Subject: China hutch cabinet for our dining range

Hello,

We sell dark red-brown dining tables to families in older houses, and they keep asking where the tableware should go. We want a china hutch cabinet: a buffet with drawers and cupboards, and on it a lit hutch with glass doors. It should look traditional, with turned and moulded work. We expect to sell 60 a year and want to buy it at $4,200.

It stands against a wall and may take up 1,650 mm of width, 1,900 mm of height and 600 mm out from the wall. The drawers hold cutlery up to 320 mm long, 15 kg in each, and people must be able to reach the back. The cupboards take platters of 500 x 380 mm, with 20 kg on a shelf and 40 kg on the cupboard floor. The hutch takes 20 kg of glass, with decanters up to 330 mm tall. The glassware must stand at least 1 m above the floor, away from small hands. Every door should open to 100 degrees, stay shut by itself and need no more than 30 N to open.

Children climb. A 27 kg child hanging on an open drawer, with the other drawers out, must not bring the cabinet over. Walls have studs every 406 mm and baseboards up to 20 mm thick. Floors are uneven, and the air goes from 30% humidity in winter to 60% in summer.

The light runs from a 120 V outlet, but we want no mains voltage inside the cabinet. It must switch on with the doors shut.

Two people deliver it, often up a stair, so please keep it to 130 kg empty.

A four-person cabinet shop will build it. Their lathe takes work up to 500 mm long, and they have no way to hold a board on end for routing.

Regards,
Dining range buyer

# The design

**What the tableware and the house ask**

Three drawers at 15 kg, two shelves at 20, the cupboard floor at 40 and the hutch at 20 make 145 kg of contents. With about 135 kg of cabinet, an estimate until one is weighed, that is 280 kg. On an uneven floor two feet may carry it all, 140 kg each. I also allow for a 300 N sideways shove, an adult leaning 500 N on the front edge, and the child on a drawer.

From 30 to 60% humidity, wood takes up about 5% moisture. Cherry then grows about 1.2% across its grain, and almost nothing along it.

**A tall buffet under a low hutch**

The usual shape is a 900 mm buffet under a tall hutch. That puts the lowest glasses near 940 mm, within a child's reach. I make the buffet 1,155 mm high, so the glassware stands at 1,195 mm. One 376 mm high row of glass doors then clears the decanters, and the crown above it ends at 1,656 mm. A second row would add about 416 mm and reach 2,072 mm, too high.

The width follows from the platters. Two cupboard openings of 575 mm, a 40 mm stile between them and two 103 mm pilasters make a 1,396 mm case, or 1,460 mm over the base moulding. Three openings of even 500 mm would need 1,786 mm. A case depth of 480 mm gives shelves 440 mm deep.

Turned columns at all corners would suit the style, but the buffet case is 949 mm high and the lathe stops at 500. So the buffet gets flat pilasters with sunk fields, and only the hutch has turned columns, 454 mm long.

**Two tiers that part for the stairs**

A single carcass would save a floor and a fixing rail, but two people would have to lift all of it at once. The hutch is therefore separate. Its rear rail drops over two 8 mm dowels in the buffet's top and takes three screws from above. Two more screws come up from the buffet into the hutch's sill; with the drawers out, a screwdriver reaches them through holes in the drawer deck.

**Wood that moves beside wood that doesn't**

Show wood is cherry, stained red-brown. Solid cherry ends 480 mm deep would move nearly 6 mm against mouldings glued along them. Ends, floors, deck, roof and shelves are 18 mm veneered plywood, which stays put and costs less labour than gluing up wide boards. Backs and lid are 6 mm, to save weight. A loaded shelf, 667 x 440 x 18 mm, sags 5 x 200 x 667³ / (384 x 8,000 x 213,840) = 0.5 mm.

The top is solid, so that its moulded edge shows no plies. It is 30 mm thick and held at the back. From there to the hutch's front screws is 369 mm, which moves 4.4 mm over the year, or 2.2 each way. Those 4 mm screws pass through 10 mm holes, with 3 mm to spare each way. The top's own front screws sit in 12 mm slots.

**Doors in pairs, without a post**

A fixed post in each cupboard would leave two openings of about 270 mm, no use for a platter. Each pair of doors meets in the middle instead. A block under the deck stops both doors and carries their magnetic catches. Each magnet holds 2 kg, so a door opens with about 20 N.

The raised panels float in grooves with 2 mm of room at each edge. The glass doors hold 3 mm tempered panes, which break into blunt crumbs, in front of pinned beads.

Pushed just past 180 degrees, the middle glass door's pull would touch its neighbour's pane. So that door opens against a cherry corbel under the roof, glued to the mullion and the head, which stops it at about 109 degrees, before metal can strike glass. A 30 N push at the pull presses the corbel with 30 x 354 / 48 = 221 N. That strains its 36 x 60 mm glue face by under 1 MPa, and cherry splits at about 4. The left mullion has a corbel to match.

**Drawers a child may hang on**

Full-extension slides bring the 400 mm box out by 400 mm, and they are rated 45 kg. A child on the pull then hangs 0.433 m in front of the front glides' edge: 265 N x 0.433 m = 115 N·m. I estimate that the cabinet with only its drawers loaded, all three out and the doors open, resists about 116 N·m. That is no margin, so it must be anchored.

Two slotted brackets join a maple rail on the hutch's roof to the wall studs. At 1.66 m up, the child's whole moment is only 70 N between them. The slots take wall gaps from 3 to 29 mm, so baseboards don't matter. Pilots are drilled 812 mm apart, two stud spaces; for other studs the fitter drills new ones along the rail.

**Light without mains inside**

The power supply plugs into the outlet, and only 12 V enters the cabinet. Three 3 W lamps load the 12 W supply to 75%. Wiring lies in a 23 mm well behind the crown, under a screwed lid. The push switch sits in that lid at the right front, clear of the doors.

**What the shop can cut**

At 60 a year nothing pays for special tooling. Plywood is cut on the router. Frames are joined by 8 mm tenons; drilled reliefs in the mortises' corners let the tenons stay square. At the ends of stiles the rails' shoulders widen to 13 mm, so that solid wood remains beyond the mortise.

Dovetails would need boards held on end. The maple drawer walls get lock rebates instead, routed lying flat, and all three boxes are alike. Columns and feet are turned. Mouldings have no undercuts, so a cutter reaches them from outside.

Hinges, slides, catches, pulls, glides, glass, lamps and brackets are bought.

**Putting it together**

Blocks, rails and feet make the base. The plywood case is glued up, takes its face frame and is screwed to the base from below; then the moulding goes on. Slides, top, shelves and back follow. The hutch is built separately, with columns, corbels, roof, crown, wiring, lid and back, and screwed down. Doors are hung by dropping in their hinge pins, and the drawers slide in. On site the cabinet is pushed to the wall before the brackets are fixed from above.

**Check against the brief**

Size: met, against 1,650 x 1,900 x 600 mm. It is 1,460 mm wide and 1,706 mm high over the brackets. The crown stands 513 mm from the cabinet's back, 533 mm from the wall with a 20 mm baseboard.

Storage: met. Drawers are 368 mm long inside, for 320 mm cutlery, and come out until only the last 34 mm lies under the top's edge. Cupboards open 575 mm wide for 500 mm platters, glass doors 376 mm high for 330 mm decanters, and glassware stands at 1,195 mm, against 1,000.

Loads: met by calculation for the shelves, on four 15 kg pins each, and by rating for the slides. Both floors rest on a rail at the back and are glued to the face frame in front. At half the shelf's stiffness, the cupboard floor sags 5 x 400 x 416³ / (384 x 4,000 x 660,960) = 0.14 mm. Glides rated 150 kg would carry the 140 at rest, but an adult leaning over one on an uneven floor can bring it to about 190. So they are rated 250 kg, and are still to be tested.

Uneven floors: open. The glides can't be adjusted, so levelling glides or packers must be added.

Doors: met. The tightest, the middle glass door, meets its corbel at about 109 degrees, against 100; 20 N at the pull, against 30, rests on the catch's rating.

Child on a drawer: to be tested, and only when anchored. Unanchored, it fails for practical purposes. The child, 15 kg of cutlery and the drawer's own 2.7 kg also put 44.7 kg on its slides. That is too much for slides rated 35, so these are rated 45; thicker ones would narrow the boxes. There is hardly any margin, and the rating is for a load spread over the drawer: 441 x 0.18 = 79 N·m at the case's face, where this load makes 265 x 0.415 + 174 x 0.18 = 141. A child may still damage them, so unless their maker allows that moment, heavier slides and narrower boxes must be drawn. Either way they must be tested with the child's load at the pull.

Humidity: met by calculation, if the wood is near the middle of its moisture range when the cabinet is built. A pair of doors then widens 200 x 0.6% = 1.2 mm into its 2.5 mm gap. Light: met where the outlet is beside the cabinet; the power supply stands 72 mm out from the wall, too deep to fit behind. An outlet there needs a flat-plug extension lead, which isn't in the model yet. The switch is 1.66 m up, so a short person will have to feel for it.

Mass: missed, at an estimated 135 kg against 130. The anchor rail, brackets and lid are part of that, and I keep them. Parting the tiers eases the lift. The 18 mm plywood must get a core 100 kg/m³ lighter, which saves 0.08 m³ x 100 = 8 kg and leaves 3 kg in hand; shelf sag and screw hold then need working out again, and unanchored the cabinet tips sooner. My estimate may be out by more than those 3 kg, so the first cabinet must be weighed.

Price: not costed, so $4,200 isn't shown; parts and shop hours must be added up. Plywood panels, lock rebates, one drawer size and bought fittings serve it.

One more weak spot. Where the wall gap is under 12.5 mm, the brackets lap over the lid and must come off before it does.

The lighter plywood isn't in the model that follows. It, the levelling, the extension lead and the price must be settled, and the slides and glides tested, before I release the cabinet for building.

design.py (build123d, millimetres) builds the pieces and their assembly, and ends with product, the parts list, where each made piece names the folder of its shop programs. Its other words: bodies: what moves as one, the first standing still; joins: how the copies of a body hold; joints: a tree, each at 0 in the pose drawn; stops: copies that meet at the end of a range; cables: drawn only; order: each copy with the way it comes from, and how far; show: about six seconds of the product at work; carries: the load of its use; yearly: how many are made in a year; spec: the ratings, loads, sizes and flows of such a product. Part 1 of 2:

FILE: design.py
"""Buffet with a low glazed hutch, in stained cherry."""
from build123d import *


# Stock and joints
T = 20  # frames, doors and drawer fronts
PLY, THIN = 18, 6  # veneered plywood: case panels; backs and drawer bottoms
DADO, REBATE, FIT = 6, 12, 0.2  # depth of housings, width of the backs' rebates, room for glue
TENON_T, TENON_L, SHOULDER, END_SHOULDER = 8, 20, 4, 13  # the wide shoulder leaves solid wood at a stile's end
RELIEF_D, RELIEF_IN = 3.2, 1  # drilled in a mortise's corners, so that the square tenon fills it
GAP = 2.5  # round doors and drawer fronts
ROOM = 0.5  # at each end of what drops into a finished opening
# Square edges are eased by sanding before the finish, and drawn sharp
PILOT = {3: 2.2, 4: 3}  # drill for each wood screw
CLEAR, CASE_PILOT_L, CASE_HEAD = 4.5, 23, 8  # through hole, pilot depth and countersink for the 4 mm screws
SMALL_CLEAR, SMALL_PILOT_L, SMALL_HEAD = 3.4, 16, 6  # the same for the 3 mm screws
SHORT_PILOT_L = 14  # under thicker fittings

# Base
WIDTH = 1396
DEPTH = 480
FOOT_H = 125
GLIDE_D, GLIDE_H, GLIDE_SINK = 38, 3, 0.7  # and how far its screw lies clear of the floor
FOOT_TENON_D, FOOT_TENON_L, FOOT_TENON_FIT = 25, 35, 0.1
# Turnings: radius, height and rounding of each corner of the outline
FOOT_OUTLINE = [(21, 0, 0), (21, 16, 1.5), (36, 31, 12), (24, 45, 1.5), (31, 73, 100), (43, 100, 1.5), (54, 111, 11), (44, 122, 1.5), (44, FOOT_H, 0)]
BLOCK, BLOCK_OUT, BASE_H = 118, 24, 48  # corner block, and how far it stands out from the case
BASE_SET, BEAD_R = 2, 4
BASE_RAIL_W = 60
DOWEL_D, DOWEL_L, DOWELS_Y = 10, 50, (20, 46)  # from the block's outer face
BASE_SCREWS_X, BASE_SCREWS_Y, BASE_BORE_D, BASE_BORE = (-480, 0, 480), (-80, 80), 14, 30
# Mouldings: the steps of the profile, from the case outward
BASE_MOULD = [("land", 3), ("round", 4), ("wall", 4), ("land", 2), ("round", 3), ("wall", 4), ("cove", 8), ("round", 5),
              ("wall", 7), ("land", 4), ("round", 3), ("wall", 15)]
CROWN_MOULD = [("land", 4), ("wall", 4), ("cove", 10), ("round", 10), ("land", 3), ("round", 6), ("wall", 1), ("land", 5), ("wall", 16)]
BASE_Z = GLIDE_H + FOOT_H
CASE_Z = BASE_Z + BASE_H
BASE_W, BASE_D = WIDTH + 2 * BLOCK_OUT, DEPTH + BLOCK_OUT
BASE_Y = DEPTH - BASE_D / 2

# Buffet case; heights from its underside
PILASTER_W, MUNTIN_W = 103, 40
BOTTOM_RAIL_H, DOORWAY_H, MID_RAIL_H, DRAWERWAY_H, TOP_RAIL_H = 74, 684, 32, 129, 30
FIELD_SIDE, FIELD_BOTTOM, FIELD_TOP, FIELD_BEVEL, FIELD_LAND = 18, 116, 46, 3, 2  # the pilaster's sunk field
DECK_Z = BOTTOM_RAIL_H + DOORWAY_H
FLOOR_Z = BOTTOM_RAIL_H - PLY
CASE_H = DECK_Z + MID_RAIL_H + DRAWERWAY_H + TOP_RAIL_H
OPENING_W, INNER_W = WIDTH - 2 * PILASTER_W, WIDTH - 2 * PLY
DOORWAY_W, DRAWERWAY_W = (OPENING_W - MUNTIN_W) / 2, (OPENING_W - 2 * MUNTIN_W) / 3
RAILS = [(BOTTOM_RAIL_H / 2, BOTTOM_RAIL_H, -1), (DECK_Z + MID_RAIL_H / 2, MID_RAIL_H, 0), (CASE_H - TOP_RAIL_H / 2, TOP_RAIL_H, 1)]
DOORWAY_X, DOOR_Z = (DOORWAY_W + MUNTIN_W) / 2, BOTTOM_RAIL_H + DOORWAY_H / 2
DRAWER_PITCH, DRAWER_Z = DRAWERWAY_W + MUNTIN_W, DECK_Z + MID_RAIL_H + DRAWERWAY_H / 2
BEARERS_X, BEARER_H = [k * DRAWER_PITCH / 2 for k in (-3, -1, 1, 3)], 100
CLEAT_W, CLEAT_SLOT, CLEAT_SLOT_W, TOP_SCREWS_X = 80, 12, 5, (-540, -140, 140, 540)
CLEATS_Y = (T + CLEAT_W / 2, DEPTH - THIN - CLEAT_W / 2)
TOP_SCREWS, ACCESS_D = [(x, y) for y in CLEATS_Y for x in TOP_SCREWS_X], 20  # a screwdriver reaches them through the deck
BACK_SCREWS_X, BACK_EDGE_Z = (-600, -240, 240, 600), (240, 415, 590)  # along the level panels, and up the ends and partition
BACK_SCREWS_Z = [z + PLY / 2 for z in (FLOOR_Z, DECK_Z, CASE_H - PLY)]
BACK_SCREWS = [(x, z) for z in BACK_SCREWS_Z for x in BACK_SCREWS_X] + [(k * (INNER_W + REBATE) / 2, z) for z in BACK_EDGE_Z for k in (-1, 0, 1)]
SHELF_Y, SHELF_D, SHELF_PLAY, LIPPING = 30, 440, 2, 20
PIN_D, PIN_PITCH, PIN_HOLES, PINS_Y = 5, 32, 9, (70, 430)  # 32 mm cabinet system
PINS_Z = [DOOR_Z + PIN_PITCH * (k - PIN_HOLES // 2) for k in range(PIN_HOLES)]
BAY_W = (INNER_W - PLY) / 2
TOP_T, TOP_OVER, TOP_CORNER_R, TOP_OVOLO, TOP_EASE = 30, 30, 20, 10, 3

# Hutch; heights from the buffet's top, depths from its own face
HUTCH_W, COLUMN = 1380, 50
HUTCH_Y = 55  # set back from the buffet's face
SILL_H, WINDOW_H, HEAD_H, WINDOW_W = 40, 376, 38, 384
HUTCH_Z, HUTCH_H, HUTCH_D = CASE_Z + CASE_H + TOP_T, SILL_H + WINDOW_H + HEAD_H, DEPTH - HUTCH_Y
WINDOW_PITCH, WINDOW_Z = WINDOW_W + MUNTIN_W, SILL_H + WINDOW_H / 2
HUTCH_OPENING_W = 3 * WINDOW_W + 2 * MUNTIN_W
HUTCH_STILE_W = (HUTCH_W - HUTCH_OPENING_W) / 2
HUTCH_RAILS = [(SILL_H / 2, SILL_H, -1), (HUTCH_H - HEAD_H / 2, HEAD_H, 1)]
COLUMN_OUTLINE = [(36, 54, 0), (20, 63, 1.5), (20, 68, 1.5), (28, 78, 12), (20, 88, 1.5), (20, 93, 1), (15, 99, 6), (20, 105, 1), (20, 110, 1.5),
                  (28, 122, 18), (18, 137, 1.5), (26, 166, 130), (15, 352, 50), (20, 366, 1), (20, 370, 1.5), (28, 382, 15), (17, 395, 1.5), (36, 407, 0)]
COLUMN_SCREWS_Z = (47, HUTCH_H - 28)
CORBEL_H, CORBEL_BACK, CORBEL_FRONT = 60, 36, 20  # the middle glass door opens against the right one
FIXING_W, FIXING_X = 50, (-450, 0, 450)  # rail that is screwed down to the buffet
FIXING_Y = HUTCH_D - THIN - FIXING_W / 2
PEG_D, PEG_L, PEG_PLAY, PEGS_X = 8, 30, 0.3, (-600, 600)  # dowels in the top, over which that rail drops
SILL_SCREWS_X, SILL_HOLE_D = (-500, 500), 10  # up from the front cleat, through holes that let the top swell and shrink
SILL_SCREWS = [(x, HUTCH_Y + T / 2) for x in SILL_SCREWS_X]
ROOF_SCREWS_X, ROOF_SCREWS_Y = (-400, 400), (80, 350)
ROOF_SCREWS = [(x, T / 2) for x in ROOF_SCREWS_X] + [(s * (HUTCH_W - PLY) / 2, y) for s in (-1, 1) for y in ROOF_SCREWS_Y]
HUTCH_BACK_EDGE_Z = (175, 320)
HUTCH_BACK_SCREWS = ([(x, z) for z in (SILL_H - PLY / 2, HUTCH_H + PLY / 2) for x in BACK_SCREWS_X]
                     + [(s * (HUTCH_W - 2 * PLY + REBATE) / 2, z) for z in HUTCH_BACK_EDGE_Z for s in (-1, 1)])
CROWN_H = sum(size for kind, size in CROWN_MOULD if kind != "land")
LEDGE, WELL_H = 18, CROWN_H - PLY - THIN  # behind the crown: it lies on the roof and carries the lid over the wiring
ANCHOR_W, ANCHOR_SCREWS_X, NOTCH = 70, (-500, -300, 300, 500), 12  # rail behind the lid, and its notch for the supply's lead
ANCHOR_Y = HUTCH_D - ANCHOR_W / 2
LID_Y = (-COLUMN, HUTCH_D - ANCHOR_W + LEDGE)
LID_SCREWS = [(x, y) for y in (LID_Y[0] + LEDGE / 2, LID_Y[1] - LEDGE / 2) for x in BACK_SCREWS_X]

# Doors
DOOR_W, DOOR_H = (DOORWAY_W - 3 * GAP) / 2, DOORWAY_H - 2 * GAP
SASH_W, SASH_H = WINDOW_W - 2 * GAP, WINDOW_H - 2 * GAP  # the glass doors
FRAME_W, QUIRK, OVOLO = 50, 2, 6  # flat of a stile or rail, and its moulding
STICK = QUIRK + OVOLO
GROOVE_Y, GROOVE_W, PANEL_ROOM = 10, 6, 2
PANEL_T, PANEL_BEVEL, PANEL_STEP = 16, 22, 3
GLASS_T, GLASS_ROOM = 3, 1.5  # tempered glass is cut to within 1 mm
NAIL_L, NAIL_POINT, NAIL_PILOT, NAIL_PITCH, NAIL_Y = 20, 2, 1, 160, (GROOVE_Y + GLASS_T + T) / 2
BACK_BEVEL, BACK_BEVEL_ANGLE = 14, 8  # lets a door's free edge pass its neighbour
HINGE_IN, PULL_IN = 90, 25  # from the door's end and from its free edge
STOP_W, STOP_H, STOP_D, STOP_SCREWS_Y = 30, 60, 70, (25, 50)  # blocks that end a door's swing and carry its catch
SASH_STOP_Z = 60  # a glass door's catch lies clear of its pull's screw
BUMPER_D, BUMPER_T, BUMPER_X = 8, 1.5, 9

# Drawers
SLIDE_L, SLIDE_DEEP, SLIDE_T, SLIDE_Z = 400, 12.7, 1.2, -15  # 45 mm side-mounted slide, below the drawer's middle
SLIDE_CASE_HOLES, SLIDE_BOX_HOLES, SLIDE_HEAD_H = (37, 197, 357), (35, 200, 365), 1.5  # low heads seat flat under the middle rail
OUTER_BALLS, INNER_BALLS = (40, (208, 384)), (32.4, (16, 192))  # the rows' distance, and their ends
SLIDE_GAP = SLIDE_DEEP + 0.4  # a slide spreads by up to 0.5, but binds if it is squeezed
BOX_W, BOX_H, BOX_T, BOTTOM_Z = DRAWERWAY_W - 2 * SLIDE_GAP, 100, 16, -38
LOCK_T, LOCK_L = 6, 8  # the tongue of a corner's lock rebate
FRONT_SCREWS_X, FRONT_EASE = (-120, 120), 1

# Hardware
HINGE_L, HINGE_Y, KNUCKLE, TIP_D = 50, -3.5, 5.5, 6.5
HINGE_LEAF, HINGE_T, HINGE_PIN, HINGE_HOLES_Y, HINGE_HOLES_Z = 20, 1.2, 3, 13, (-17, 17)
CATCH_H, CATCH_HOLES, CATCH_HOLES_Y, CATCH_EAR, STRIKE_T, STRIKE_HOLES = 13, (-12, 12), 7, 3, 1.2, (-10.5, 10.5)
POSTS_X, POST_D, POST_OUT, POST_R, POST_TAP, BAIL_D, BAIL_DROP = (-38, 38), 26, 15, 5, 11, 4.4, 31
ROSE_D, ROSE_BALL_R, DROP_L = 33, 5.5, 43
ROSE_TAP, PIVOT_OUT = 6, 10  # low enough for a door to fold back over its neighbour's pull
LAMP_D, LAMPS_Y, LAMP_HOLES, FLANGE_T, FITTING_PLAY = 58, 170, (-39, 39), 3, 1
SWITCH_D, SWITCH_L, SWITCH_AT, BUTTON_D, BUTTON_TRAVEL = 12, 14, (620, 20), 8, 2
LEAD_D, SLEEVE_D, SLEEVE_H = 3.5, 7, 6  # twin leads, and the moulded sleeves that they leave by
DISTRIBUTOR_AT, DISTRIBUTOR_HOLES, SOCKETS_X, SOCKET_OUT, SOCKET_Z, LUG_T = (560, 260), (-40, 40), (-21, -7, 7, 21), 20, 7, 3
CLIP_D, CLIP_Y, CLIP_HOLE, CLIP_T, CLIP_LEGS = 3, 325, 9.5, 1.2, 2.6  # it squeezes the supply's lead
# Two brackets hold it to the wall against tipping. They go anywhere along the anchor rail, here on studs at 16 inches
BRACKETS_X, BRACKET_W, BRACKET_L, BRACKET_H, BRACKET_T = (-406, 406), 40, 65, 50, 2.5
BRACKET_SLOTS_X, BRACKET_SLOT, BRACKET_SLOT_Y, BRACKET_HOLE_Z, WALL_GAP = (-10, 10), 30, -42, 35, 16  # the gap clears a baseboard
WASHER_T = 1

X, Y, Z = Vector(1, 0, 0), Vector(0, 1, 0), Vector(0, 0, 1)
SIDES = (-1, 1)
UPWARD = (Align.CENTER, Align.CENTER, Align.MIN)
ON_EDGE = (Align.CENTER, Align.MIN)


def span(size, middle=0):
    return middle - size / 2, middle + size / 2


def seat(point, out):
    """A place on a face, with its z pointing out of the material."""
    return Plane(point, z_dir=out).location


def block(x, y, z, mode=Mode.ADD):
    with Locations(tuple(sum(ends) / 2 for ends in (x, y, z))):
        Box(*[abs(b - a) for a, b in (x, y, z)], mode=mode)


def cut(x, y, z):
    block(x, y, z, Mode.SUBTRACT)


def holes(points, out, d, depth):
    with Locations(*[seat(p, out) for p in points]):
        Hole(d / 2, depth)


def countersinks(points, out, d, head, depth):
    with Locations(*[seat(p, out) for p in points]):
        CounterSinkHole(d / 2, head / 2, depth, counter_sink_angle=90)


def tenon_size(member_w, outer):
    """A tenon's width and middle; outer is the member's edge, -1 or 1, that lies at a stile's end."""
    more = END_SHOULDER - SHOULDER
    return member_w - 2 * SHOULDER - abs(outer) * more, -outer * more / 2


def mortises(points, out, tenon_w):
    with BuildSketch(*[Plane(p, x_dir=Y, z_dir=out) for p in points]) as slots:
        Rectangle(TENON_T + FIT, tenon_w + FIT)
        with GridLocations(TENON_T + FIT - 2 * RELIEF_IN, tenon_w + FIT - 2 * RELIEF_IN, 2, 2):
            Circle(RELIEF_D / 2)
    extrude(slots.sketch, -TENON_L - 1, mode=Mode.SUBTRACT)


def tenons(length, width, outer):
    block(span(length + 2 * TENON_L), span(TENON_T, T / 2), span(*tenon_size(width, outer)))


def hinge_heights(door_h):
    return span(door_h - 2 * HINGE_IN)


def hinge_holes(door_h, middle=0):
    return [middle + h + z for h in hinge_heights(door_h) for z in HINGE_HOLES_Z]


def turning(outline):
    """A solid of revolution about z from rows of radius, height and rounding."""
    points = [row[:2] for row in outline]
    with BuildPart() as body:
        with BuildSketch(Plane.XZ):
            with BuildLine():
                FilletPolyline(*points, radius=[row[2] for row in outline[1:-1]])
                Polyline(points[-1], (0, points[-1][1]), (0, points[0][1]), points[0])
            make_face()
        revolve(axis=Axis.Z)
    return body.part


def moulding_size(steps):
    """How far a moulding stands out, and its height."""
    return sum(size for kind, size in steps if kind != "wall"), sum(size for kind, size in steps if kind != "land")


def moulding(steps, length, mitres, ledge=False):
    """Along x, its back at y = 0 and its narrow edge at z = 0; mitred at the ends named."""
    out, height = moulding_size(steps)
    with BuildPart() as strip:
        with BuildSketch(Plane.YZ):
            with BuildLine():
                at = Vector(0, 0)
                for kind, size in steps:
                    to = at - Vector(size * (kind != "wall"), size * (kind != "land"))
                    if kind in ("land", "wall"):
                        Line(at, to)
                    else:
                        RadiusArc(at, to, size if kind == "cove" else -size)
                    at = to
                Polyline(at, (0, -height), (0, 0))
            make_face()
        extrude(amount=length / 2 + out, both=True)
        if ledge:
            block(span(length), (0, LEDGE), (-PLY - WELL_H, -PLY))
        for end in SIDES:
            split(bisect_by=Plane((end * length / 2, 0, 0), z_dir=(-end, -(end in mitres), 0)))
    return strip.part


# ---- Base

def make_foot():
    with BuildPart() as foot:
        add(turning(FOOT_OUTLINE))
        Cylinder((FOOT_TENON_D - FOOT_TENON_FIT) / 2, FOOT_H + FOOT_TENON_L, align=UPWARD)
        holes([(0, 0, 0)], Z, PILOT[3], SMALL_PILOT_L)
    return foot.part


def make_corner_block():
    """Its outer faces lie at -x and -y."""
    with BuildPart() as corner:
        Box(BLOCK, BLOCK, BASE_H, align=UPWARD)
        holes([(0, 0, 0)], -Z, FOOT_TENON_D, FOOT_TENON_L + 1)
        holes([(BLOCK / 2, y - BLOCK / 2, BASE_H / 2) for y in DOWELS_Y], X, DOWEL_D, DOWEL_L / 2 + 1)
        holes([(x - BLOCK / 2, BLOCK / 2, BASE_H / 2) for x in DOWELS_Y], Y, DOWEL_D, DOWEL_L / 2 + 1)
    return corner.part


def base_rail(length, screws, wall):
    """y = 0 is the corner blocks' face; the screws go up into the middle of the case's wall."""
    with BuildPart() as rail:
        block(span(length), (BASE_SET + BEAD_R, BASE_SET + BASE_RAIL_W), (0, BASE_H))
        with Locations((0, BASE_SET + BEAD_R, BEAD_R)):
            Cylinder(BEAD_R, length, rotation=(0, 90, 0))
        for end in SIDES:
            holes([(end * length / 2, y, BASE_H / 2) for y in DOWELS_Y], end * X, DOWEL_D, DOWEL_L / 2 + 1)
        with Locations(*[seat((x, BLOCK_OUT + wall / 2, 0), -Z) for x in screws]):
            CounterBoreHole(CLEAR / 2, BASE_BORE_D / 2, BASE_BORE, BASE_H)
    return rail.part


def make_long_base_rail():
    return base_rail(BASE_W - 2 * BLOCK, BASE_SCREWS_X, T)


def make_short_base_rail():
    return base_rail(BASE_D - 2 * BLOCK, BASE_SCREWS_Y, PLY)


def make_base_moulding():
    return moulding(BASE_MOULD, WIDTH, SIDES)


def make_base_return(side):
    return moulding(BASE_MOULD, DEPTH, [-side])


# ---- Buffet case; y = 0 is the face of its frame

def case_end(side, depth, height, dados, back_screws):
    """Its inner face lies at x = 0."""
    with BuildPart() as end:
        block((0, side * PLY), (T - DADO, depth), (0, height))
        cut((0, side * REBATE), (depth - THIN, depth), (0, height))
        for z in dados:
            cut((0, side * DADO), (0, depth), (z, z + PLY + FIT))
        holes([(side * REBATE / 2, depth - THIN, z) for z in back_screws], Y, PILOT[3], SMALL_PILOT_L)
    return end.part


def make_buffet_end(side):
    with BuildPart() as end:
        add(case_end(side, DEPTH, CASE_H, (FLOOR_Z, DECK_Z, CASE_H - PLY), BACK_EDGE_Z))
        holes([(0, y, z) for y in PINS_Y for z in PINS_Z], X, PIN_D, 10)
        holes([(side * PLY / 2, BASE_Y + y, 0) for y in BASE_SCREWS_Y], Z, PILOT[4], CASE_PILOT_L)
    return end.part


def case_panel(width, front, depth):
    """A level panel that the back is screwed to."""
    with BuildPart() as panel:
        block(span(width), (front, depth - THIN), (0, PLY))
        holes([(x, depth - THIN, PLY / 2) for x in BACK_SCREWS_X], Y, PILOT[3], SMALL_PILOT_L)
    return panel.part


def make_buffet_floor():
    with BuildPart() as floor:
        add(case_panel(INNER_W + 2 * DADO, T, DEPTH))
        cut(span(PLY + FIT), (0, DEPTH), (PLY - DADO, PLY))
    return floor.part


def make_floor_bearer():
    with BuildPart() as bearer:
        Box(INNER_W - 2 * ROOM, T, FLOOR_Z, align=UPWARD)
        holes([(x, 0, 0) for x in BASE_SCREWS_X], Z, PILOT[4], CASE_PILOT_L)
    return bearer.part


def make_drawer_deck():
    with BuildPart() as deck:
        add(case_panel(INNER_W + 2 * DADO, T, DEPTH))
        cut(span(PLY + FIT), (0, DEPTH), (0, DADO))
        for x in BEARERS_X:
            cut(span(MUNTIN_W + FIT, x), (0, DEPTH), (PLY - DADO, PLY))
        holes([(s * DOORWAY_X, T + y, PLY) for s in SIDES for y in STOP_SCREWS_Y], Z, CLEAR, PLY)
        holes([(x, y, PLY) for x, y in TOP_SCREWS + SILL_SCREWS], Z, ACCESS_D, PLY)
    return deck.part


def make_partition():
    with BuildPart() as partition:
        block(span(PLY), (T, DEPTH - THIN), span(DOORWAY_H + 2 * DADO))
        holes([(0, y, z - DOOR_Z) for y in PINS_Y for z in PINS_Z], X, PIN_D, PLY)
        holes([(0, DEPTH - THIN, z - DOOR_Z) for z in BACK_EDGE_Z], Y, PILOT[3], SMALL_PILOT_L)
    return partition.part


def make_slide_bearer():
    with BuildPart() as bearer:
        block(span(MUNTIN_W), (T, DEPTH - THIN), (0, BEARER_H))
        z = DRAWER_Z + SLIDE_Z - (DECK_Z + PLY - DADO)
        for s in SIDES:
            holes([(s * MUNTIN_W / 2, T + y, z) for y in SLIDE_CASE_HOLES], X, PILOT[4], SMALL_PILOT_L)
    return bearer.part


def make_front_cleat():
    with BuildPart() as cleat:
        Box(INNER_W + 2 * DADO, CLEAT_W, PLY, align=UPWARD)
        with BuildSketch():  # slots let the solid top swell and shrink
            with Locations(*[(x, 0) for x in TOP_SCREWS_X]):
                SlotOverall(CLEAT_SLOT, CLEAT_SLOT_W, rotation=90)
        extrude(amount=PLY, mode=Mode.SUBTRACT)
        holes([(x, y - CLEATS_Y[0], PLY) for x, y in SILL_SCREWS], Z, CLEAR, PLY)
    return cleat.part


def make_rear_cleat():
    with BuildPart() as cleat:
        add(case_panel(INNER_W + 2 * DADO, -CLEAT_W / 2, CLEAT_W / 2 + THIN))
        holes([(x, 0, PLY) for x in TOP_SCREWS_X], Z, CLEAR, PLY)
    return cleat.part


def back(width, height, screws):
    with BuildPart() as panel:
        block(span(width - 2 * (PLY - REBATE + ROOM)), (-THIN, 0), (0, height))
        countersinks([(x, 0, z) for x, z in screws], Y, SMALL_CLEAR, SMALL_HEAD, THIN)
    return panel.part


def make_buffet_back():
    return back(WIDTH, CASE_H, BACK_SCREWS)

def make_shelf():
    with BuildPart() as shelf:
        block(span(BAY_W - 2 * SHELF_PLAY), (LIPPING, SHELF_D), (0, PLY))
    return shelf.part


def make_shelf_lipping():
    with BuildPart() as lipping:
        block(span(BAY_W - 2 * SHELF_PLAY), (0, LIPPING), (0, PLY))
    return lipping.part

def make_top():
    """Three boards are glued edge to edge, and then flattened, trimmed and moulded as one; y = 0 is the case's face."""
    with BuildPart() as top:
        with BuildSketch() as plan:
            with Locations((0, -TOP_OVER)):
                Rectangle(WIDTH + 2 * TOP_OVER, DEPTH + TOP_OVER, align=ON_EDGE)
            fillet(plan.vertices().group_by(Axis.Y)[0], TOP_CORNER_R)
        extrude(amount=TOP_T - QUIRK)
        for level, radius in ((-1, TOP_OVOLO), (0, TOP_EASE)):
            fillet(top.faces().sort_by(Axis.Z)[level].edges().sort_by(Axis.Y)[:-1], radius)
        extrude(top.faces().sort_by(Axis.Z)[-1], QUIRK)
        holes([(x, y, 0) for x, y in TOP_SCREWS], Z, PILOT[4], CASE_PILOT_L)
        holes([(x, y, 0) for x, y in SILL_SCREWS], Z, SILL_HOLE_D, TOP_T)
        holes([(x, HUTCH_Y + FIXING_Y, TOP_T) for x in FIXING_X], Z, PILOT[4], CASE_PILOT_L)
        holes([(x, HUTCH_Y + FIXING_Y, TOP_T) for x in PEGS_X], Z, PEG_D, PEG_L / 2 + 1)
    return top.part


# ---- Face frames; tenoned members lie along x

def outer_stile(side, width, height, rails, door_h, door_z):
    """Its inner edge lies at x = 0; the case's end is rebated into its back."""
    with BuildPart() as stile:
        block((0, side * width), (0, T), (0, height))
        cut((side * (width - PLY - ROOM), side * width), (T - DADO, T), (0, height))
        for z, rail_h, outer in rails:
            tenon_w, middle = tenon_size(rail_h, outer)
            mortises([(0, T / 2, z + middle)], -side * X, tenon_w)
        holes([(0, HINGE_Y + HINGE_HOLES_Y, z) for z in hinge_holes(door_h, door_z)], X, PILOT[3], SMALL_PILOT_L)
    return stile.part


def frame_member(length, width, outer=0, above=(), below=(), hinged=(), door_h=0):
    """Mortised for muntins above and below, and drilled for hinges in the edges named."""
    with BuildPart() as member:
        block(span(length), (0, T), span(width))
        tenons(length, width, outer)
        for edge, places in ((1, above), (-1, below)):
            for x in places:
                mortises([(x, T / 2, edge * width / 2)], edge * Z, MUNTIN_W - 2 * SHOULDER)
        for edge in hinged:
            holes([(x, HINGE_Y + HINGE_HOLES_Y, edge * width / 2) for x in hinge_holes(door_h)], Z, PILOT[3], SMALL_PILOT_L)
    return member.part


def make_pilaster(side):
    with BuildPart() as pilaster:
        add(outer_stile(side, PILASTER_W, CASE_H, RAILS, DOOR_H, DOOR_Z))
        for k in range(2):
            margin = k * (FIELD_BEVEL + FIELD_LAND)
            with BuildSketch(Plane.XZ.offset(-k * FIELD_BEVEL)):
                with Locations((side * PILASTER_W / 2, FIELD_BOTTOM + margin)):
                    Rectangle(PILASTER_W - 2 * (FIELD_SIDE + margin), CASE_H - FIELD_BOTTOM - FIELD_TOP - 2 * margin, align=ON_EDGE)
            extrude(amount=-FIELD_BEVEL, taper=45, mode=Mode.SUBTRACT)
    return pilaster.part


def make_bottom_rail():
    with BuildPart() as rail:
        add(frame_member(OPENING_W, BOTTOM_RAIL_H, outer=-1, above=[0]))
        holes([(x, T / 2, -BOTTOM_RAIL_H / 2) for x in BASE_SCREWS_X], Z, PILOT[4], CASE_PILOT_L)
    return rail.part


def make_middle_rail():
    return frame_member(OPENING_W, MID_RAIL_H, above=span(DRAWER_PITCH), below=[0])


def make_top_rail():
    return frame_member(OPENING_W, TOP_RAIL_H, outer=1, below=span(DRAWER_PITCH))


def make_centre_stile():
    return frame_member(DOORWAY_H, MUNTIN_W, hinged=SIDES, door_h=DOOR_H)


def make_drawer_divider():
    return frame_member(DRAWERWAY_H, MUNTIN_W)


def make_hutch_stile(side):
    with BuildPart() as stile:
        add(outer_stile(side, HUTCH_STILE_W, HUTCH_H, HUTCH_RAILS, SASH_H, WINDOW_Z))
        holes([(side * (HUTCH_STILE_W - COLUMN / 2), T, z) for z in COLUMN_SCREWS_Z], Y, CLEAR, T)
    return stile.part


def make_hutch_sill():
    with BuildPart() as rail:
        add(frame_member(HUTCH_OPENING_W, SILL_H, outer=-1, above=span(WINDOW_PITCH)))
        holes([(x, T / 2, -SILL_H / 2) for x in SILL_SCREWS_X], Z, PILOT[4], CASE_PILOT_L)
    return rail.part


def make_hutch_head():
    with BuildPart() as rail:
        add(frame_member(HUTCH_OPENING_W, HEAD_H, outer=1, below=span(WINDOW_PITCH)))
        holes([(x, T / 2, HEAD_H / 2) for x in ROOF_SCREWS_X], Z, PILOT[4], CASE_PILOT_L)
    return rail.part


def make_left_mullion():
    return frame_member(WINDOW_H, MUNTIN_W)


def make_right_mullion():
    return frame_member(WINDOW_H, MUNTIN_W, hinged=[-1], door_h=SASH_H)


# ---- Hutch case

def make_hutch_end(side):
    with BuildPart() as end:
        add(case_end(side, HUTCH_D, HUTCH_H, [SILL_H - PLY], HUTCH_BACK_EDGE_Z))
        holes([(side * PLY / 2, y, HUTCH_H) for y in ROOF_SCREWS_Y], Z, PILOT[4], CASE_PILOT_L)
    return end.part


def make_hutch_floor():
    with BuildPart() as floor:
        add(case_panel(HUTCH_W - 2 * (PLY - DADO), T, HUTCH_D))
        countersinks([(x, FIXING_Y, PLY) for x in FIXING_X], Z, CLEAR, CASE_HEAD, PLY)
    return floor.part


def make_fixing_rail():
    with BuildPart() as rail:
        Box(HUTCH_W - 2 * (PLY + ROOM), FIXING_W, SILL_H - PLY, align=UPWARD)
        holes([(x, 0, 0) for x in FIXING_X], Z, CLEAR, SILL_H)
        holes([(x, 0, 0) for x in PEGS_X], Z, PEG_D + PEG_PLAY, PEG_L / 2 + 1)
    return rail.part


def make_hutch_roof():
    with BuildPart() as roof:
        add(case_panel(HUTCH_W, -COLUMN, HUTCH_D))
        countersinks([(x, y, PLY) for x, y in ROOF_SCREWS], Z, CLEAR, CASE_HEAD, PLY)
        holes([(x, ANCHOR_Y, PLY) for x in ANCHOR_SCREWS_X], Z, CLEAR, PLY)
        for k in (-1, 0, 1):
            holes([(k * WINDOW_PITCH, LAMPS_Y, PLY)], Z, LAMP_D + FITTING_PLAY, PLY)
            holes([(k * WINDOW_PITCH + x, LAMPS_Y, 0) for x in LAMP_HOLES], Z, PILOT[3], SHORT_PILOT_L)
        holes([(DISTRIBUTOR_AT[0] + x, DISTRIBUTOR_AT[1], PLY) for x in DISTRIBUTOR_HOLES], Z, PILOT[3], SHORT_PILOT_L)
        holes([(DISTRIBUTOR_AT[0] + CLIP_HOLE, CLIP_Y, PLY)], Z, PILOT[4], SHORT_PILOT_L)
    return roof.part


def make_anchor_rail():
    """It stands on the roof, level with the crown; its ends lap over the returns' ledges."""
    top = WELL_H + THIN
    with BuildPart() as rail:
        block(span(HUTCH_W - 2 * (LEDGE + ROOM)), span(ANCHOR_W, ANCHOR_Y), (0, WELL_H))
        block(span(HUTCH_W - 2 * ROOM), (LID_Y[1], HUTCH_D), (WELL_H, top))
        cut(span(NOTCH, DISTRIBUTOR_AT[0]), span(ANCHOR_W, ANCHOR_Y), (0, NOTCH))
        holes([(x, ANCHOR_Y, 0) for x in ANCHOR_SCREWS_X], Z, PILOT[4], CASE_PILOT_L)
        holes([(x + u, HUTCH_D + WALL_GAP + BRACKET_SLOT_Y, top) for x in BRACKETS_X for u in BRACKET_SLOTS_X], Z, PILOT[4], CASE_PILOT_L)
        holes([(x, LID_Y[1] - LEDGE / 2, WELL_H) for x in BACK_SCREWS_X], Z, PILOT[3], SMALL_PILOT_L)
    return rail.part


def make_dust_lid():
    with BuildPart() as lid:
        block(span(HUTCH_W - 2 * ROOM), (LID_Y[0] + ROOM, LID_Y[1] - ROOM), (-THIN, 0))
        countersinks([(x, y, 0) for x, y in LID_SCREWS], Z, SMALL_CLEAR, SMALL_HEAD, THIN)
        holes([(*SWITCH_AT, 0)], Z, SWITCH_D + FITTING_PLAY, THIN)
    return lid.part


def make_hutch_back():
    return back(HUTCH_W, HUTCH_H + PLY, HUTCH_BACK_SCREWS)


def make_column():
    corner = COLUMN_OUTLINE[0][0]
    with BuildPart() as column:
        Box(COLUMN, COLUMN, HUTCH_H, align=UPWARD)
        add(turning([(corner, 0, 0), *COLUMN_OUTLINE, (corner, HUTCH_H, 0)]), mode=Mode.INTERSECT)
        holes([(0, COLUMN / 2, z) for z in COLUMN_SCREWS_Z], Y, PILOT[4], CASE_PILOT_L)
    return column.part


def make_corbel():
    """It stands out from the hutch's frame, whose face lies at y = 0, as far as the columns."""
    back_x, front_x = CORBEL_BACK / 2, CORBEL_FRONT / 2
    with BuildPart() as corbel:
        with BuildSketch():
            Polygon((-back_x, 0), (-front_x, -COLUMN), (front_x, -COLUMN), (back_x, 0), align=None)
        extrude(amount=CORBEL_H)
    return corbel.part


def make_crown():
    with BuildPart() as crown:
        add(moulding(CROWN_MOULD, HUTCH_W, SIDES, ledge=True))
        holes([(x, LEDGE / 2, -PLY - WELL_H) for x in BACK_SCREWS_X], Z, PILOT[3], SMALL_PILOT_L)
    return crown.part


def make_crown_return(side):
    return moulding(CROWN_MOULD, HUTCH_D + COLUMN, [side], ledge=True)


# ---- Doors; stiles and rails lie along x with the moulded edge up

def door_member(length, opening, glazed):
    edge = FRAME_W / 2
    with BuildPart() as member:
        with BuildSketch(Plane.YZ):
            with BuildLine():
                ovolo = RadiusArc((QUIRK, edge + QUIRK), (STICK, edge + STICK), OVOLO)
                Polyline(ovolo @ 1, (T, edge + STICK), (T, edge), (0, edge), ovolo @ 0)
            make_face()
        extrude(amount=opening / 2, both=True)
        cut(span(opening), (GROOVE_Y, T if glazed else GROOVE_Y + GROOVE_W), (edge, edge + STICK))  # for glass or panel
        with BuildSketch(Plane.XZ):  # the moulding is mitred at the corners
            with Locations((0, edge)):
                Trapezoid(opening, STICK, 45, align=ON_EDGE)
        extrude(amount=-T, mode=Mode.INTERSECT)
        block(span(length), (0, T), span(FRAME_W))
        if glazed:
            holes([(x, NAIL_Y, edge) for x in span(NAIL_PITCH)], Z, NAIL_PILOT, NAIL_L - NAIL_POINT - STICK)
    return member.part


def door_rail(door_w, glazed):
    length = door_w - 2 * FRAME_W
    with BuildPart() as rail:
        add(door_member(length, length, glazed))
        tenons(length, FRAME_W, outer=-1)
    return rail.part


def door_stile(door_h, glazed):
    tenon_w, inward = tenon_size(FRAME_W, outer=-1)
    with BuildPart() as stile:
        add(door_member(door_h, door_h - 2 * FRAME_W, glazed))
        mortises([(x, T / 2, FRAME_W / 2) for x in span(door_h - FRAME_W - 2 * inward)], Z, tenon_w)
    return stile.part


def hinge_stile(door_h, glazed):
    floor = KNUCKLE - GAP - FRAME_W / 2
    with BuildPart() as stile:
        add(door_stile(door_h, glazed))
        for x in hinge_heights(door_h):
            cut(span(HINGE_L + FIT, x), (0, T), (-FRAME_W / 2, floor))
        holes([(x, HINGE_Y + HINGE_HOLES_Y, floor) for x in hinge_holes(door_h)], Z, PILOT[3], SMALL_PILOT_L)
    return stile.part


def lock_stile(door_h, glazed, strike_x, stop_lap):
    with BuildPart() as stile:
        add(door_stile(door_h, glazed))
        free_edge = stile.faces().sort_by(Axis.Z)[0]
        chamfer(free_edge.edges().sort_by(Axis.Y)[-1], BACK_BEVEL, angle=BACK_BEVEL_ANGLE, reference=free_edge)
        holes([(0, T, PULL_IN - FRAME_W / 2)], Y, CLEAR, T)
        holes([(strike_x + x, T, stop_lap + CATCH_H / 2 - FRAME_W / 2) for x in STRIKE_HOLES], Y, PILOT[3], SMALL_PILOT_L)
    return stile.part


def make_door_rail():
    return door_rail(DOOR_W, False)


def make_door_hinge_stile():
    return hinge_stile(DOOR_H, False)


def make_door_lock_stile(hand):
    return lock_stile(DOOR_H, False, -hand * (DOORWAY_H - STOP_H) / 2, (STOP_W - GAP) / 2)


def make_raised_panel():
    """Its back lies at y = 0."""
    size = Vector(DOOR_W, DOOR_H) - 2 * Vector(1, 1) * (FRAME_W + PANEL_ROOM)
    tongue = GROOVE_W - FIT
    with BuildPart() as panel:
        with BuildSketch(Plane.XZ):
            Rectangle(size.X, size.Y)
        extrude(amount=tongue)
        for level, margin in ((tongue, STICK), (PANEL_T - PANEL_STEP, STICK + PANEL_BEVEL), (PANEL_T, STICK + PANEL_BEVEL + PANEL_STEP)):
            with BuildSketch(Plane.XZ.offset(level)):
                Rectangle(size.X - 2 * margin, size.Y - 2 * margin)
        loft(ruled=True)
    return panel.part


def make_sash_rail():
    return door_rail(SASH_W, True)


def make_sash_hinge_stile():
    return hinge_stile(SASH_H, True)


def make_sash_lock_stile():
    return lock_stile(SASH_H, True, -SASH_STOP_Z, STOP_W / 2 - GAP)


def glass_bead(length):
    with BuildPart() as bead:
        block(span(length - 2 * ROOM), (GROOVE_Y + GLASS_T, T), (0, STICK))
        holes([(x, NAIL_Y, STICK) for x in span(NAIL_PITCH)], Z, NAIL_PILOT, STICK)
    return bead.part


def make_level_bead():
    return glass_bead(SASH_W - 2 * FRAME_W)


def make_upright_bead():
    return glass_bead(SASH_H - 2 * (FRAME_W + STICK))


def stop_block(depth, faces):
    """It stands a bumper's thickness behind the door's back, which lies at y = 0."""
    with BuildPart() as stop:
        block(span(STOP_W), (BUMPER_T, depth), span(STOP_H))
        holes([(s * STOP_W / 2, STRIKE_T + CATCH_HOLES_Y, z) for s in faces for z in CATCH_HOLES], X, PILOT[3], SHORT_PILOT_L)
    return stop.part


def make_door_stop():
    with BuildPart() as stop:
        add(stop_block(STOP_D, SIDES))
        holes([(0, y, STOP_H / 2) for y in STOP_SCREWS_Y], Z, PILOT[4], CASE_PILOT_L)
    return stop.part


def make_sash_stop():
    """It is glued across the back of a mullion, whose edge lies at x = 0."""
    with BuildPart() as stop:
        add(stop_block(T, [1]))
        block((-MUNTIN_W, 0), (0, T), span(STOP_H))
    return stop.part


# ---- Drawers

def make_drawer_front():
    with BuildPart() as front:
        block(span(DRAWERWAY_W - 2 * GAP), (0, T), span(DRAWERWAY_H - 2 * GAP))
        chamfer(front.faces().sort_by(Axis.Y)[0].edges(), FRONT_EASE)
        holes([(x, T, 0) for x in POSTS_X], Y, CLEAR, T)
        holes([(x, T, 0) for x in FRONT_SCREWS_X], Y, PILOT[4], 15)
    return front.part


def make_drawer_back():
    """Its outer face lies at y = 0."""
    with BuildPart() as wall:
        block(span(BOX_W - 2 * BOX_T), (0, BOX_T), span(BOX_H))
        block(span(BOX_W - 2 * (BOX_T - LOCK_L + FIT)), (BOX_T - LOCK_T, BOX_T), span(BOX_H))
        cut(span(BOX_W), (BOX_T - DADO, BOX_T), (BOTTOM_Z, BOTTOM_Z + THIN + FIT))
    return wall.part


def make_drawer_inner_front():
    with BuildPart() as wall:
        add(make_drawer_back())
        holes([(x, 0, 0) for x in POSTS_X + FRONT_SCREWS_X], Y, CLEAR, BOX_T)
    return wall.part


def make_drawer_side():
    """Its outer face lies at x = 0."""
    with BuildPart() as side:
        block((0, BOX_T), span(SLIDE_L), span(BOX_H))
        for y in span(SLIDE_L - 2 * BOX_T + LOCK_T):
            cut((BOX_T - LOCK_L, BOX_T), span(LOCK_T + FIT, y), span(BOX_H))
        cut((BOX_T - DADO, BOX_T), span(SLIDE_L), (BOTTOM_Z, BOTTOM_Z + THIN + FIT))
        holes([(0, y - SLIDE_L / 2, SLIDE_Z) for y in SLIDE_BOX_HOLES], X, PILOT[4], 13)
    return side.part


def make_drawer_bottom():
    less = 2 * (BOX_T - DADO + ROOM)
    with BuildPart() as bottom:
        Box(BOX_W - less, SLIDE_L - less, THIN, align=UPWARD)
    return bottom.part


# ---- Bought parts

def make_wood_screw(d, length, pan=False, head_h=None):
    high = head_h or 0.75 * d
    head = [(d / 2, 0), (d, 0), (d, high / 2), (0.6 * d, high), (0, high)] if pan else [(d / 2, -d / 2), (d, 0), (0, 0)]
    with BuildPart() as screw:
        with BuildSketch(Plane.XZ):
            Polygon((0, -length), (d / 25, -length), (d / 2, 1.2 * d - length), *head, align=None)
        revolve(axis=Axis.Z)
    return screw.part


def make_pull_screw(length):
    return turning([(2, -length, 0), (2, 0, 0), (4, 0, 0), (4, 1.4, 0), (2.5, 3.1, 0)])

def make_washer():
    with BuildPart() as washer:
        Cylinder(6, WASHER_T, align=UPWARD)
        holes([(0, 0, 0)], Z, 4.3, WASHER_T)
    return washer.part


def make_wall_bracket():
    """The wall lies at y = 0; the slots take up its distance from the hutch."""
    with BuildPart() as bracket:
        block(span(BRACKET_W), (-BRACKET_L, 0), (0, BRACKET_H))
        cut(span(BRACKET_W), (-BRACKET_L, -BRACKET_T), (BRACKET_T, BRACKET_H))
        for k, y in ((1, -BRACKET_T), (2, 0)):
            fillet(bracket.edges().filter_by(Axis.X).sort_by_distance((0, y, -y))[0], k * BRACKET_T)
        with BuildSketch():
            with Locations(*[(x, BRACKET_SLOT_Y) for x in BRACKET_SLOTS_X]):
                SlotOverall(BRACKET_SLOT, CLEAR, rotation=90)
        extrude(amount=BRACKET_T, mode=Mode.SUBTRACT)
        holes([(0, 0, BRACKET_HOLE_Z)], Y, 5.5, BRACKET_T)
    return bracket.part

def make_nail():
    return turning([(0.1, -NAIL_L, 0), (0.6, NAIL_POINT - NAIL_L, 0), (0.6, -1.3, 0), (0.9, -0.6, 0), (0.9, 0, 0)])


def make_dowel(d, length):
    with BuildPart() as dowel:
        Cylinder(d / 2, length)
        chamfer(dowel.edges().filter_by(GeomType.CIRCLE), 1)
    return dowel.part


def make_glide():
    with BuildPart() as glide:
        with Locations((0, 0, -GLIDE_H)):
            Cone(GLIDE_D / 2 - 2, GLIDE_D / 2, GLIDE_H, align=UPWARD)
        countersinks([(0, 0, -GLIDE_H)], -Z, SMALL_CLEAR, SMALL_HEAD + 2 * GLIDE_SINK, GLIDE_H)
    return glide.part


def make_bumper():
    with BuildPart() as bumper:
        Cone(BUMPER_D / 2, BUMPER_D / 2 - 1, BUMPER_T, align=UPWARD)
    return bumper.part


def make_shelf_pin():
    """The pin goes into the wall at -x, and the shelf lies on the spoon at z = 0."""
    with BuildPart() as pin:
        with BuildSketch():
            with Locations((6, 0)):
                RectangleRounded(12, 9, 3)
        extrude(amount=-2)
        with Locations((-3, 0, 0)):
            Cylinder(PIN_D / 2, 9, rotation=(0, 90, 0))
    return pin.part


def make_panel_spacer():
    """Drawn as fitted, squeezed from 3 to 2."""
    with BuildPart() as spacer:
        Box(25, GROOVE_W - 1, PANEL_ROOM, align=UPWARD)
    return spacer.part


def make_pane():
    less = 2 * (FRAME_W + GLASS_ROOM)
    with BuildPart() as pane:
        block(span(SASH_W - less), (0, GLASS_T), span(SASH_H - less))
    return pane.part


def make_hinge_leaf(side):
    """Drawn shut, the pin along z; the left leaf has the outer knuckles and the lower tip."""
    plate, third = (side * KNUCKLE / 2, side * (KNUCKLE / 2 - HINGE_T)), HINGE_L / 3
    knuckles = [(-HINGE_L / 2, -third / 2 - 0.1), (third / 2 + 0.1, HINGE_L / 2)] if side < 0 else [span(third - 0.2)]
    with BuildPart() as leaf:
        block(plate, (KNUCKLE / 2 + 0.2, HINGE_LEAF), span(HINGE_L))
        for low, high in knuckles:
            block(plate, (0, KNUCKLE), (low, high))
            with Locations((0, 0, low)):
                Cylinder(KNUCKLE / 2, high - low, align=UPWARD)
        holes([(0, 0, HINGE_L / 2)], Z, HINGE_PIN + 0.1, HINGE_L - 3)
        countersinks([(plate[1], HINGE_HOLES_Y, z) for z in HINGE_HOLES_Z], -side * X, 3.6, SMALL_HEAD, HINGE_T)
        if side < 0:
            with Locations(Location((0, 0, -HINGE_L / 2), (180, 0, 0))):
                add(hinge_tip())
    return leaf.part


def hinge_tip():
    return turning([(2, 0, 0), (1.2, 1.2, 0), (TIP_D / 2, 2, 2), (TIP_D / 2, TIP_D, 2.5), (0.5, TIP_D, 0)])


def make_hinge_pin():
    with BuildPart() as pin:
        with Locations((0, 0, HINGE_L / 2)):
            add(hinge_tip())
        with Locations((0, 0, 2)):
            Cylinder(HINGE_PIN / 2, HINGE_L - 4)
    return pin.part


def make_catch():
    """It seats on z = 0, and its poles meet the strike at y = 0."""
    with BuildPart() as catch:
        block(span(32), (0.8, 13), (0, CATCH_EAR))
        block(span(15), (0.8, 13), (0, CATCH_H))
        for z in span(7.5, CATCH_H / 2):
            block(span(11), (0, 0.8), span(1.5, z))
        with BuildSketch():  # slots set the poles against the strike
            with Locations(*[(x, CATCH_HOLES_Y) for x in CATCH_HOLES]):
                SlotOverall(6, 3.5, rotation=90)
        extrude(amount=CATCH_EAR, mode=Mode.SUBTRACT)
    return catch.part


def make_strike():
    with BuildPart() as strike:
        block(span(30), (-STRIKE_T, 0), span(12, CATCH_H / 2))
        fillet(strike.edges().filter_by(Axis.Y), 2)
        countersinks([(x, 0, CATCH_H / 2) for x in STRIKE_HOLES], Y, 3.6, SMALL_HEAD, STRIKE_T)
    return strike.part


def slide_rail(height, web, lip, length, screws, hole_d):
    """A channel along y; the cabinet's side lies at x = 0."""
    inner = web + (SLIDE_T if lip > web else -SLIDE_T)
    with BuildPart() as rail:
        block((web, lip), (0, length), span(height))
        cut((inner, lip), (0, length), span(height - 2 * SLIDE_T))
        holes([(web, y, 0) for y in screws], X, hole_d, SLIDE_T)
    return rail.part


def ball_rows(pitch, ends, d, mode=Mode.ADD):
    """Two rows of balls, or their tracks."""
    with Locations(*[seat((7.6, ends[0], z), Y) for z in span(pitch)]):
        Cylinder(d / 2, ends[1] - ends[0], align=UPWARD, mode=mode)


def make_slide_case_rail():
    pitch, (front, _) = OUTER_BALLS
    with BuildPart() as rail:
        add(slide_rail(45, 0, 10.9, SLIDE_L, SLIDE_CASE_HOLES, CLEAR))
        ball_rows(pitch, (0, SLIDE_L), 3.6, Mode.SUBTRACT)
        block((0, 9.7), (SLIDE_L - 3, SLIDE_L), span(15))  # stop at the back
        for s in SIDES:  # stops for the balls at the front
            block((6, 9), (0, front - SLIDE_L / 2), (s * 19.5, s * 22))
    return rail.part


def make_slide_middle_rail():
    with BuildPart() as rail:
        add(slide_rail(37.4, 3.4, 11.3, SLIDE_L - 3, SLIDE_CASE_HOLES, 10))
        for pitch, ends in (OUTER_BALLS, INNER_BALLS):
            ball_rows(pitch, ends, 3.5)
    return rail.part


def make_slide_drawer_rail():
    pitch, (_, rear) = INNER_BALLS
    with BuildPart() as rail:
        add(slide_rail(29.8, SLIDE_GAP, 5.2, SLIDE_L - 3, SLIDE_BOX_HOLES, CLEAR))  # drawn spread to its gap
        ball_rows(pitch, (0, SLIDE_L), 3.6, Mode.SUBTRACT)
        for s in SIDES:  # the catch that ends the drawer's travel
            block((6, 9), (rear + SLIDE_L / 2, SLIDE_L - 3), (s * 14, s * 16.5))
    return rail.part


def rosette(d, out, ball_r, tapped):
    """A stepped plate with a ball on a neck, along z from the wood, tapped M4."""
    r = d / 2
    with BuildPart() as plate:
        add(turning([(r, 0, 0), (r, 2.5, 1.5), (r - 3, 2.5, 0), (r - 4, 4.5, 1.5), (r - 7, 4.5, 0), (r - 8, 6.5, 1.5), (3.5, 7, 0), (3.5, out, 0)]))
        with Locations((0, 0, out)):
            Sphere(ball_r)
        holes([(0, 0, 0)], Z, 4, tapped)
    return plate.part


def make_drop_pull_plate():
    with BuildPart() as plate:
        add(rosette(ROSE_D, PIVOT_OUT, ROSE_BALL_R, ROSE_TAP), rotation=(90, 0, 0))
        cut(span(3.4), (-PIVOT_OUT - 7, -PIVOT_OUT + 3.4), (-8, 3.4))  # the fork
        with Locations((0, -PIVOT_OUT, 0)):
            Cylinder(1, 5, rotation=(0, 90, 0))
    return plate.part


def make_drop_pull_pendant():
    """It hangs from its eye at the origin."""
    with BuildPart() as pendant:
        add(turning([(1, -DROP_L, 0), (6.5, 7 - DROP_L, 7), (2, -16, 1), (4.5, -13.5, 1), (1.4, -11, 1), (1.4, -2, 0)]))
        Cylinder(3.2, 3, rotation=(0, 90, 0))
        holes([(0, 0, 0)], X, 2.2, 3)
    return pendant.part


def make_bail_post():
    """The bail's pivot enters from +x."""
    with BuildPart() as post:
        add(rosette(POST_D, POST_OUT, POST_R, POST_TAP), rotation=(90, 0, 0))
        holes([(POST_R, -POST_OUT, 0)], X, BAIL_D + 0.2, POST_R + 0.2)
    return post.part


def make_bail():
    """It hangs from its pivots on the x axis."""
    arm = [(POSTS_X[1], 0), (19, 0), (31, -24), (24, -BAIL_DROP)]
    grip = [(2.3, -22, 0), (3.8, -12, 30), (3.6, -6.5, 0), (2.6, -5.5, 0), (4.2, -4, 1), (2.8, -2.5, 0), (5.4, 0, 2.5)]
    with BuildPart() as bail:
        with BuildLine(Plane.XZ) as path:
            FilletPolyline(*arm, *[(-x, z) for x, z in arm[::-1]], radius=[5, 7, 7, 7, 7, 5])
        with BuildSketch(Plane.YZ.offset(POSTS_X[1])):
            Circle(BAIL_D / 2)
        sweep(path=path.line)
        with Locations(seat((0, 0, -BAIL_DROP), X)):
            add(turning(grip + [(r, -z, corner) for r, z, corner in grip[-2::-1]]))
    return bail.part


def recessed_fitting(d, flange_d, height):
    """It goes through its panel from z = 0; an insulated twin lead leaves the sleeve on its back."""
    with BuildPart() as fitting:
        Cylinder(d / 2, height, align=UPWARD)
        with Locations((0, 0, -FLANGE_T)):
            Cylinder(flange_d / 2, FLANGE_T, align=UPWARD)
        Cylinder(SLEEVE_D / 2, height + SLEEVE_H, align=UPWARD)
    return fitting.part


def make_lamp():
    with BuildPart() as lamp:
        add(recessed_fitting(LAMP_D, 88, PLY))
        countersinks([(x, 0, -FLANGE_T) for x in LAMP_HOLES], -Z, SMALL_CLEAR, SMALL_HEAD, FLANGE_T)
    return lamp.part


def make_switch():
    with BuildPart() as switch:
        add(recessed_fitting(SWITCH_D, 18, SWITCH_L))
        holes([(0, 0, -FLANGE_T)], Z, BUTTON_D + 0.2, FLANGE_T + BUTTON_TRAVEL)
    return switch.part


def make_switch_button():
    with BuildPart() as button:
        with Locations((0, 0, -FLANGE_T)):
            Cylinder(BUTTON_D / 2, 2 * FLANGE_T)
    return button.part


def make_switch_nut():
    with BuildPart() as nut:
        with BuildSketch():
            RegularPolygon(9, 6)
            Circle(SWITCH_D / 2, mode=Mode.SUBTRACT)
        extrude(amount=3)
    return nut.part


def make_distributor():
    """Drawn with the plugs in: three lamps and the switch at -y, the supply at +y."""
    with BuildPart() as box:
        Box(64, 24, 2 * SOCKET_Z, align=UPWARD)
        fillet(box.edges().filter_by(Axis.Z), 2)
        Box(90, 12, LUG_T, align=UPWARD)
        holes([(x, 0, 0) for x in DISTRIBUTOR_HOLES], Z, SMALL_CLEAR, LUG_T)
        with Locations(*[seat((x, 0, SOCKET_Z), -Y) for x in SOCKETS_X], seat((0, 0, SOCKET_Z), Y)):
            Cylinder(SLEEVE_D / 2, SOCKET_OUT, align=UPWARD)
    return box.part


def make_cord_clip():
    with BuildPart() as clip:
        with Locations((0, 0, CLIP_D / 2 + CLIP_T)):
            Cylinder(CLIP_D / 2 + CLIP_T, 10, rotation=(90, 0, 0))
        block((0, CLIP_HOLE + 5), span(10), (0, CLIP_LEGS))  # both legs, drawn as one
        holes([(0, 0, CLIP_D / 2 + CLIP_T)], Y, CLIP_D, 5)
        holes([(CLIP_HOLE, 0, 0)], Z, 4.4, CLIP_LEGS)
    return clip.part


def make_driver():
    """It plugs into the wall by NEMA 1-15P blades, and lies here with its lead toward -y."""
    with BuildPart() as driver:
        block(span(44), (12, 72), (0, 28))
        fillet(driver.edges().filter_by(Axis.Y), 4)
        with Locations(seat((0, 0, SOCKET_Z), Y)):
            Cylinder(SLEEVE_D / 2, 12, align=UPWARD)
        for x, width in zip(span(12.7), (6.35, 7.94)):
            block(span(1.52, x), (72, 88.7), span(width, 14))
    return driver.part


# ---- Places

BASE, CASE, HUTCH = Pos(0, BASE_Y, BASE_Z), Pos(0, 0, CASE_Z), Pos(0, HUTCH_Y, HUTCH_Z)
ROOF, LID = HUTCH * Pos(0, 0, HUTCH_H + PLY), HUTCH * Pos(0, 0, HUTCH_H + CROWN_H)
UPRIGHT, OVER = Rot(0, 90, 0), Rot(0, 180, 0)
LONG_RAILS = [BASE * Rot(0, 0, turn) * Pos(0, -BASE_D / 2) for turn in (0, 180)]
SHORT_RAILS = [BASE * Rot(0, 0, 90 * s) * Pos(0, -BASE_W / 2) for s in SIDES]
CORNERS = [BASE * Pos(x * (BASE_W - BLOCK) / 2, y * (BASE_D - BLOCK) / 2) * Rot(0, 0, turn)
           for x, y, turn in ((-1, -1, 0), (1, -1, 90), (-1, 1, 270), (1, 1, 180))]
DOWELS = [rail * seat((end * (size / 2 - BLOCK), y, BASE_H / 2), X)
          for rails, size in ((LONG_RAILS, BASE_W), (SHORT_RAILS, BASE_D)) for rail in rails for end in SIDES for y in DOWELS_Y]
MOULD = CASE * Pos(0, 0, moulding_size(BASE_MOULD)[1])
SHELVES = [CASE * Pos(s * (BAY_W + PLY) / 2, 0, DOOR_Z) for s in SIDES]
